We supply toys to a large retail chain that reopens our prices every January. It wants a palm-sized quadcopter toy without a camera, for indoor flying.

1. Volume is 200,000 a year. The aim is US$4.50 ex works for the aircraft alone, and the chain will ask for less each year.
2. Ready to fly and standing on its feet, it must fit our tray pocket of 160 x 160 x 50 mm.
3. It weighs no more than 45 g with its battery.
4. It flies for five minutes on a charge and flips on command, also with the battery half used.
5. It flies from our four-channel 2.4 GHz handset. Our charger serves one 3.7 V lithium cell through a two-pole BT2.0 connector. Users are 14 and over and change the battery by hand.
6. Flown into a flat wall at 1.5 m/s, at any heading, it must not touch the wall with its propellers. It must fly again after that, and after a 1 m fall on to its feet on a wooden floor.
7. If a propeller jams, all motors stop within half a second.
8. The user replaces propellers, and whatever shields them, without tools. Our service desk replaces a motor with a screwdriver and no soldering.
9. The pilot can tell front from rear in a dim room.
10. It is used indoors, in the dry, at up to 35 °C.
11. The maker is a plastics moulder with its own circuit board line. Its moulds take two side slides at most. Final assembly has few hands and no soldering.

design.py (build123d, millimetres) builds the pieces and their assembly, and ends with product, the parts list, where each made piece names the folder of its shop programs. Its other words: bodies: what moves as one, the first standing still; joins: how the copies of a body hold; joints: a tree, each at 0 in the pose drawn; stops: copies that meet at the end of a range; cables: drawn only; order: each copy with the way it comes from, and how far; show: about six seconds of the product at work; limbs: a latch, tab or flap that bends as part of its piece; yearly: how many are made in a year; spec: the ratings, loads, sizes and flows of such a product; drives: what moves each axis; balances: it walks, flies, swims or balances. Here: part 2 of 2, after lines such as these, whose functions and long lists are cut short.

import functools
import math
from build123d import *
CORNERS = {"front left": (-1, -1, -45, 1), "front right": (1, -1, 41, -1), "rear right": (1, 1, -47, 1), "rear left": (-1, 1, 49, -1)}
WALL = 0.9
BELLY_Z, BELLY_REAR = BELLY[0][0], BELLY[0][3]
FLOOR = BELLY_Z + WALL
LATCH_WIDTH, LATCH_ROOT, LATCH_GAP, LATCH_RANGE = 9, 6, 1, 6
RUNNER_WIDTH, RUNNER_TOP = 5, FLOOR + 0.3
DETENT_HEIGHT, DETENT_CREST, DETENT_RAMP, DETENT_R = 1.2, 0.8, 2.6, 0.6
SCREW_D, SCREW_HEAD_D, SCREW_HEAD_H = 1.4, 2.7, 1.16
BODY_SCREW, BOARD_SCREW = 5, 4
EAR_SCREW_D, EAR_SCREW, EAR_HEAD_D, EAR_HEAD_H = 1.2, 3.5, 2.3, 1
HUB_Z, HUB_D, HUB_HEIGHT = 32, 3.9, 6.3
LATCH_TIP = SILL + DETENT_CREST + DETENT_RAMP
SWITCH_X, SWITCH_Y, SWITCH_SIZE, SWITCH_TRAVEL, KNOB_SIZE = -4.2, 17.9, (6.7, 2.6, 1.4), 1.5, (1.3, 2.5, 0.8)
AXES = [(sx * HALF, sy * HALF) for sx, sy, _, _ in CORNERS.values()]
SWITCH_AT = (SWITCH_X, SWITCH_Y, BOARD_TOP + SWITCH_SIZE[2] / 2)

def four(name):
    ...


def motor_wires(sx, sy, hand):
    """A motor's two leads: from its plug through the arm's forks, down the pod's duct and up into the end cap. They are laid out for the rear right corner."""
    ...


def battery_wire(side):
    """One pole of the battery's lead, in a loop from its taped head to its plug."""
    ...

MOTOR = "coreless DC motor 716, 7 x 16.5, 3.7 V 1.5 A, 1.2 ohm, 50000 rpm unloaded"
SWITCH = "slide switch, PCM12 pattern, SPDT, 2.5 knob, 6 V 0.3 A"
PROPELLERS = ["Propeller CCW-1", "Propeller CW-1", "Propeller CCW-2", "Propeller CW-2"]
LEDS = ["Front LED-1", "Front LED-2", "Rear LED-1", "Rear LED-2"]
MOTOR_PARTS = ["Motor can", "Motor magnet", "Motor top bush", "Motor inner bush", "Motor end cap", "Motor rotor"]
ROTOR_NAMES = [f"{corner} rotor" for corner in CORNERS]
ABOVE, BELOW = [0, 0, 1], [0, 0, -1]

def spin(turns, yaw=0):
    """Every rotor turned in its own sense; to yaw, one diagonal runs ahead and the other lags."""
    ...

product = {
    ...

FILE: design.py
    "pieces": {
        "Frame": {"folder": "frame", "material": "ABS", "finish": "black plastic"},
        "Shell": {"folder": "shell", "material": "ABS", "finish": "white plastic"},
        "Guard": {"folder": "guard", "material": "PA6", "finish": "black plastic"},
        "Foot": {"folder": "foot", "material": "TPE", "finish": "black rubber"},
        "Propeller CCW": {"folder": "propeller_ccw", "material": "PA6", "finish": "#2c2d30 plastic"},
        "Propeller CW": {"folder": "propeller_cw", "material": "PA6", "finish": "#2c2d30 plastic"},
        "Control board": {"folder": "control_board", "material": "FR4", "finish": "green plastic"},
        "Motor can": {"bought": MOTOR, "material": "steel", "finish": "nickel", "grams": 1},
        "Motor magnet": {"bought": MOTOR, "material": "steel", "finish": "nickel", "grams": 1},
        "Motor top bush": {"bought": MOTOR, "material": "sintered bronze", "finish": "brass", "grams": 0.02},
        "Motor inner bush": {"bought": MOTOR, "material": "sintered bronze", "finish": "brass", "grams": 0.02},
        "Motor end cap": {"bought": MOTOR, "material": "PA6", "finish": "black plastic", "grams": 0.1},
        "Motor rotor": {"bought": MOTOR, "material": "steel", "finish": "steel", "grams": 0.55},
        "Arm socket": {"bought": "Molex Pico-EZmate socket 78171-0002, 2 poles 3 A", "material": "PA6", "finish": "black plastic", "grams": 0.035},
        "Arm plug": {"bought": "Molex Pico-EZmate plug 78172-0002, 2 poles 3 A", "material": "PA6", "finish": "black plastic", "grams": 0.025},
        "Power switch": {"bought": SWITCH, "material": "steel", "finish": "nickel", "grams": 0.08},
        "Switch knob": {"bought": SWITCH, "material": "PA6", "finish": "black plastic", "grams": 0.01},
        "Front LED": {"bought": "chip LED 0603 blue, 3 V 20 mA", "finish": "#7fb2ff plastic", "grams": 0.002},
        "Rear LED": {"bought": "chip LED 0603 red, 2 V 20 mA", "finish": "red plastic", "grams": 0.002},
        "Battery": {"bought": "LiPo battery 751726, 3.7 V 200 mAh 30C (60C burst), 28 long with protection board and thermistor", "material": "aluminium", "finish": "aluminium", "grams": 5.8},
        "Power socket": {"bought": "battery socket BT2.0 with solder tails, 2 poles 9 A (15 A burst)", "material": "PA6", "finish": "white plastic", "grams": 0.2},
        "Battery plug": {"bought": "battery plug BT2.0, 2 poles 9 A (15 A burst)", "material": "PA6", "finish": "white plastic", "grams": 0.15},
        "Body screw": {"bought": f"TAPPING {SCREW_D}x{BODY_SCREW}"},
        "Board screw": {"bought": f"TAPPING {SCREW_D}x{BOARD_SCREW}"},
        "Ear screw": {"bought": f"TAPPING {EAR_SCREW_D}x{EAR_SCREW}"},
    },
    "bodies": {"body": ["Frame-1"], "switch knob": ["Switch knob-1"],
               **{name: [rotor, propeller] for name, rotor, propeller in zip(ROTOR_NAMES, four("Motor rotor"), PROPELLERS)}},
    "joins": [
        *[[foot, "Frame-1", "snap"] for foot in four("Foot")],
        *[[can, "Frame-1", "press"] for can in four("Motor can")],
        *[[guard, "Shell-1", "snap"] for guard in four("Guard")],
        *[[propeller, rotor, "press"] for propeller, rotor in zip(PROPELLERS, four("Motor rotor"))],
        *[[part, "Control board-1", "solder"] for part in [*four("Arm socket"), *LEDS, "Power switch-1", "Power socket-1"]],
        *[[plug, socket, "press"] for plug, socket in zip(four("Arm plug"), four("Arm socket"))],
        ["Battery-1", "Frame-1", "snap"],
        ["Battery plug-1", "Power socket-1", "press"],
    ],
    "joints": [
        *[{"name": name, "type": "hinge", "on": "body", "moves": name, "at": [x, y, HUB_Z], "axis": ABOVE} for name, (x, y) in zip(ROTOR_NAMES, AXES)],
        {"name": "power", "type": "slide", "on": "body", "moves": "switch knob", "at": list(SWITCH_AT), "axis": [1, 0, 0], "range": [0, SWITCH_TRAVEL]},
    ],
    "limbs": [{"name": "latch", "of": "Frame-1", "box": [[-(LATCH_WIDTH + LATCH_GAP) / 2, LATCH_ROOT, BELLY_Z - 0.1], [(LATCH_WIDTH + LATCH_GAP) / 2, LATCH_TIP + 0.1, RUNNER_TOP + DETENT_HEIGHT + 0.1]],
               "at": [0, LATCH_ROOT, FLOOR - WALL / 2], "axis": [-1, 0, 0], "range": [0, LATCH_RANGE]}],
    "stops": [{"joint": "power", "at": end, "between": ["Switch knob-1", "Power switch-1"]} for end in (0, SWITCH_TRAVEL)],
    # Direct drive at 0.68 mN m an ampere. Each motor has 1.2 ohm of winding and 0.08 of leads and MOSFET; all four share 0.13 ohm of cell, protection, lead and shunt.
    # Hover: 9 g a rotor at 16,900 rpm and 0.68 A, about 2 A from the cell. Full throttle on a full cell (4.2 V): 19 g a rotor at 24,400 rpm and 1.4 A, with VBAT at 3.5 V;
    # at 3.7 V: 16 g at 22,500 rpm and 1.2 A, with VBAT at 3.1 V. One motor stalled at 3.7 V: 2.6 A.
    "drives": [{"joint": name, "by": [can, rotor], "rated": 0.00095, "peak": 0.0017, "speed": 24400 * 6} for name, can, rotor in zip(ROTOR_NAMES, four("Motor can"), four("Motor rotor"))],
    "balances": True,
    # Rails: VBAT, 2.9 to 4.2 V and 5.6 A at full throttle, from the battery (6 A, 12 A in bursts) through its 22 AWG lead and plug to socket J5 on the board;
    #        +3V3 (more while the cell is higher), 55 mA, from VBAT through the power switch and step-up converter U5, which runs down to 1 V, for the LEDs and regulator U4;
    #        +3V0, 35 mA, from U4, for controller U1, six-axis sensor U2 and receiver U3.
    # Cell: the protection board under its tape cuts it off on a short, overcharge, deep discharge or, by its own thermistor, heat
    # Motors: between VBAT and MOSFETs Q1 to Q4, each by its own 28 AWG leads and plug on arm sockets J1 to J4, which are all poled alike.
    # Current limit: U1 reads shunt R14, ramps the throttle to stay under 6 A, and stops all motors within 0.2 s of a jam. Until then four stalled motors take 9.3 A at most.
    # Stop: the power switch carries only U5's 0.08 A; with it open the gates are pulled low and all four motors stop.
    # LEDs: 5 to 14 mA each, on the board, between +3V3 and MOSFET Q5. The aerial is a quarter-wave track on U3. There are no brakes or encoders.
    "cables": [*[cable for sx, sy, _, hand in CORNERS.values() for cable in motor_wires(sx, sy, hand)], battery_wire(-1), battery_wire(1)],
    "order": [
        {"put": ["Frame-1"]},
        {"put": four("Foot"), "from": BELOW, "travel": 10},
        *[{"put": [f"{part}-{k}" for part in MOTOR_PARTS], "from": ABOVE, "travel": 20} for k in range(1, 5)],
        {"group": "board", "steps": [
            {"put": ["Control board-1"]},
            {"put": [*four("Arm socket"), *LEDS, "Power socket-1"], "from": ABOVE, "travel": 6},
            {"put": ["Power switch-1", "Switch knob-1"], "from": ABOVE, "travel": 6}]},
        {"put": ["@board"], "from": ABOVE, "travel": 20},
        {"put": ["Board screw-1", "Board screw-2"], "from": ABOVE, "travel": 10},
        {"put": four("Arm plug"), "from": ABOVE, "travel": 10},
        {"put": ["Shell-1"], "from": ABOVE, "travel": 20},
        {"put": four("Body screw"), "from": BELOW, "travel": 25},
        {"put": four("Ear screw"), "from": BELOW, "travel": 25},
        {"put": four("Guard"), "from": ABOVE, "travel": 15},
        {"put": PROPELLERS, "from": ABOVE, "travel": 12},
        {"put": ["Battery-1"], "from": [0, 1, 0], "travel": 55},
        {"put": ["Battery plug-1"], "from": [0, 1, 0], "travel": 8},
    ],
    "show": [
        {"move": {"power": SWITCH_TRAVEL}, "seconds": 0.6},
        {"light": True, "seconds": 0.6},
        {"move": spin(2), "seconds": 1.4, "steady": True},
        {"move": spin(9), "seconds": 2, "steady": True},
        {"move": spin(14, yaw=2), "seconds": 1.4, "steady": True},
    ],
    "spec": {"size": [142, 142, 41], "grams": 35.3, "volts": 3.7, "watts": 8, "run_hours": 0.083},  # watts: the mean over a flight; full throttle takes 23
}
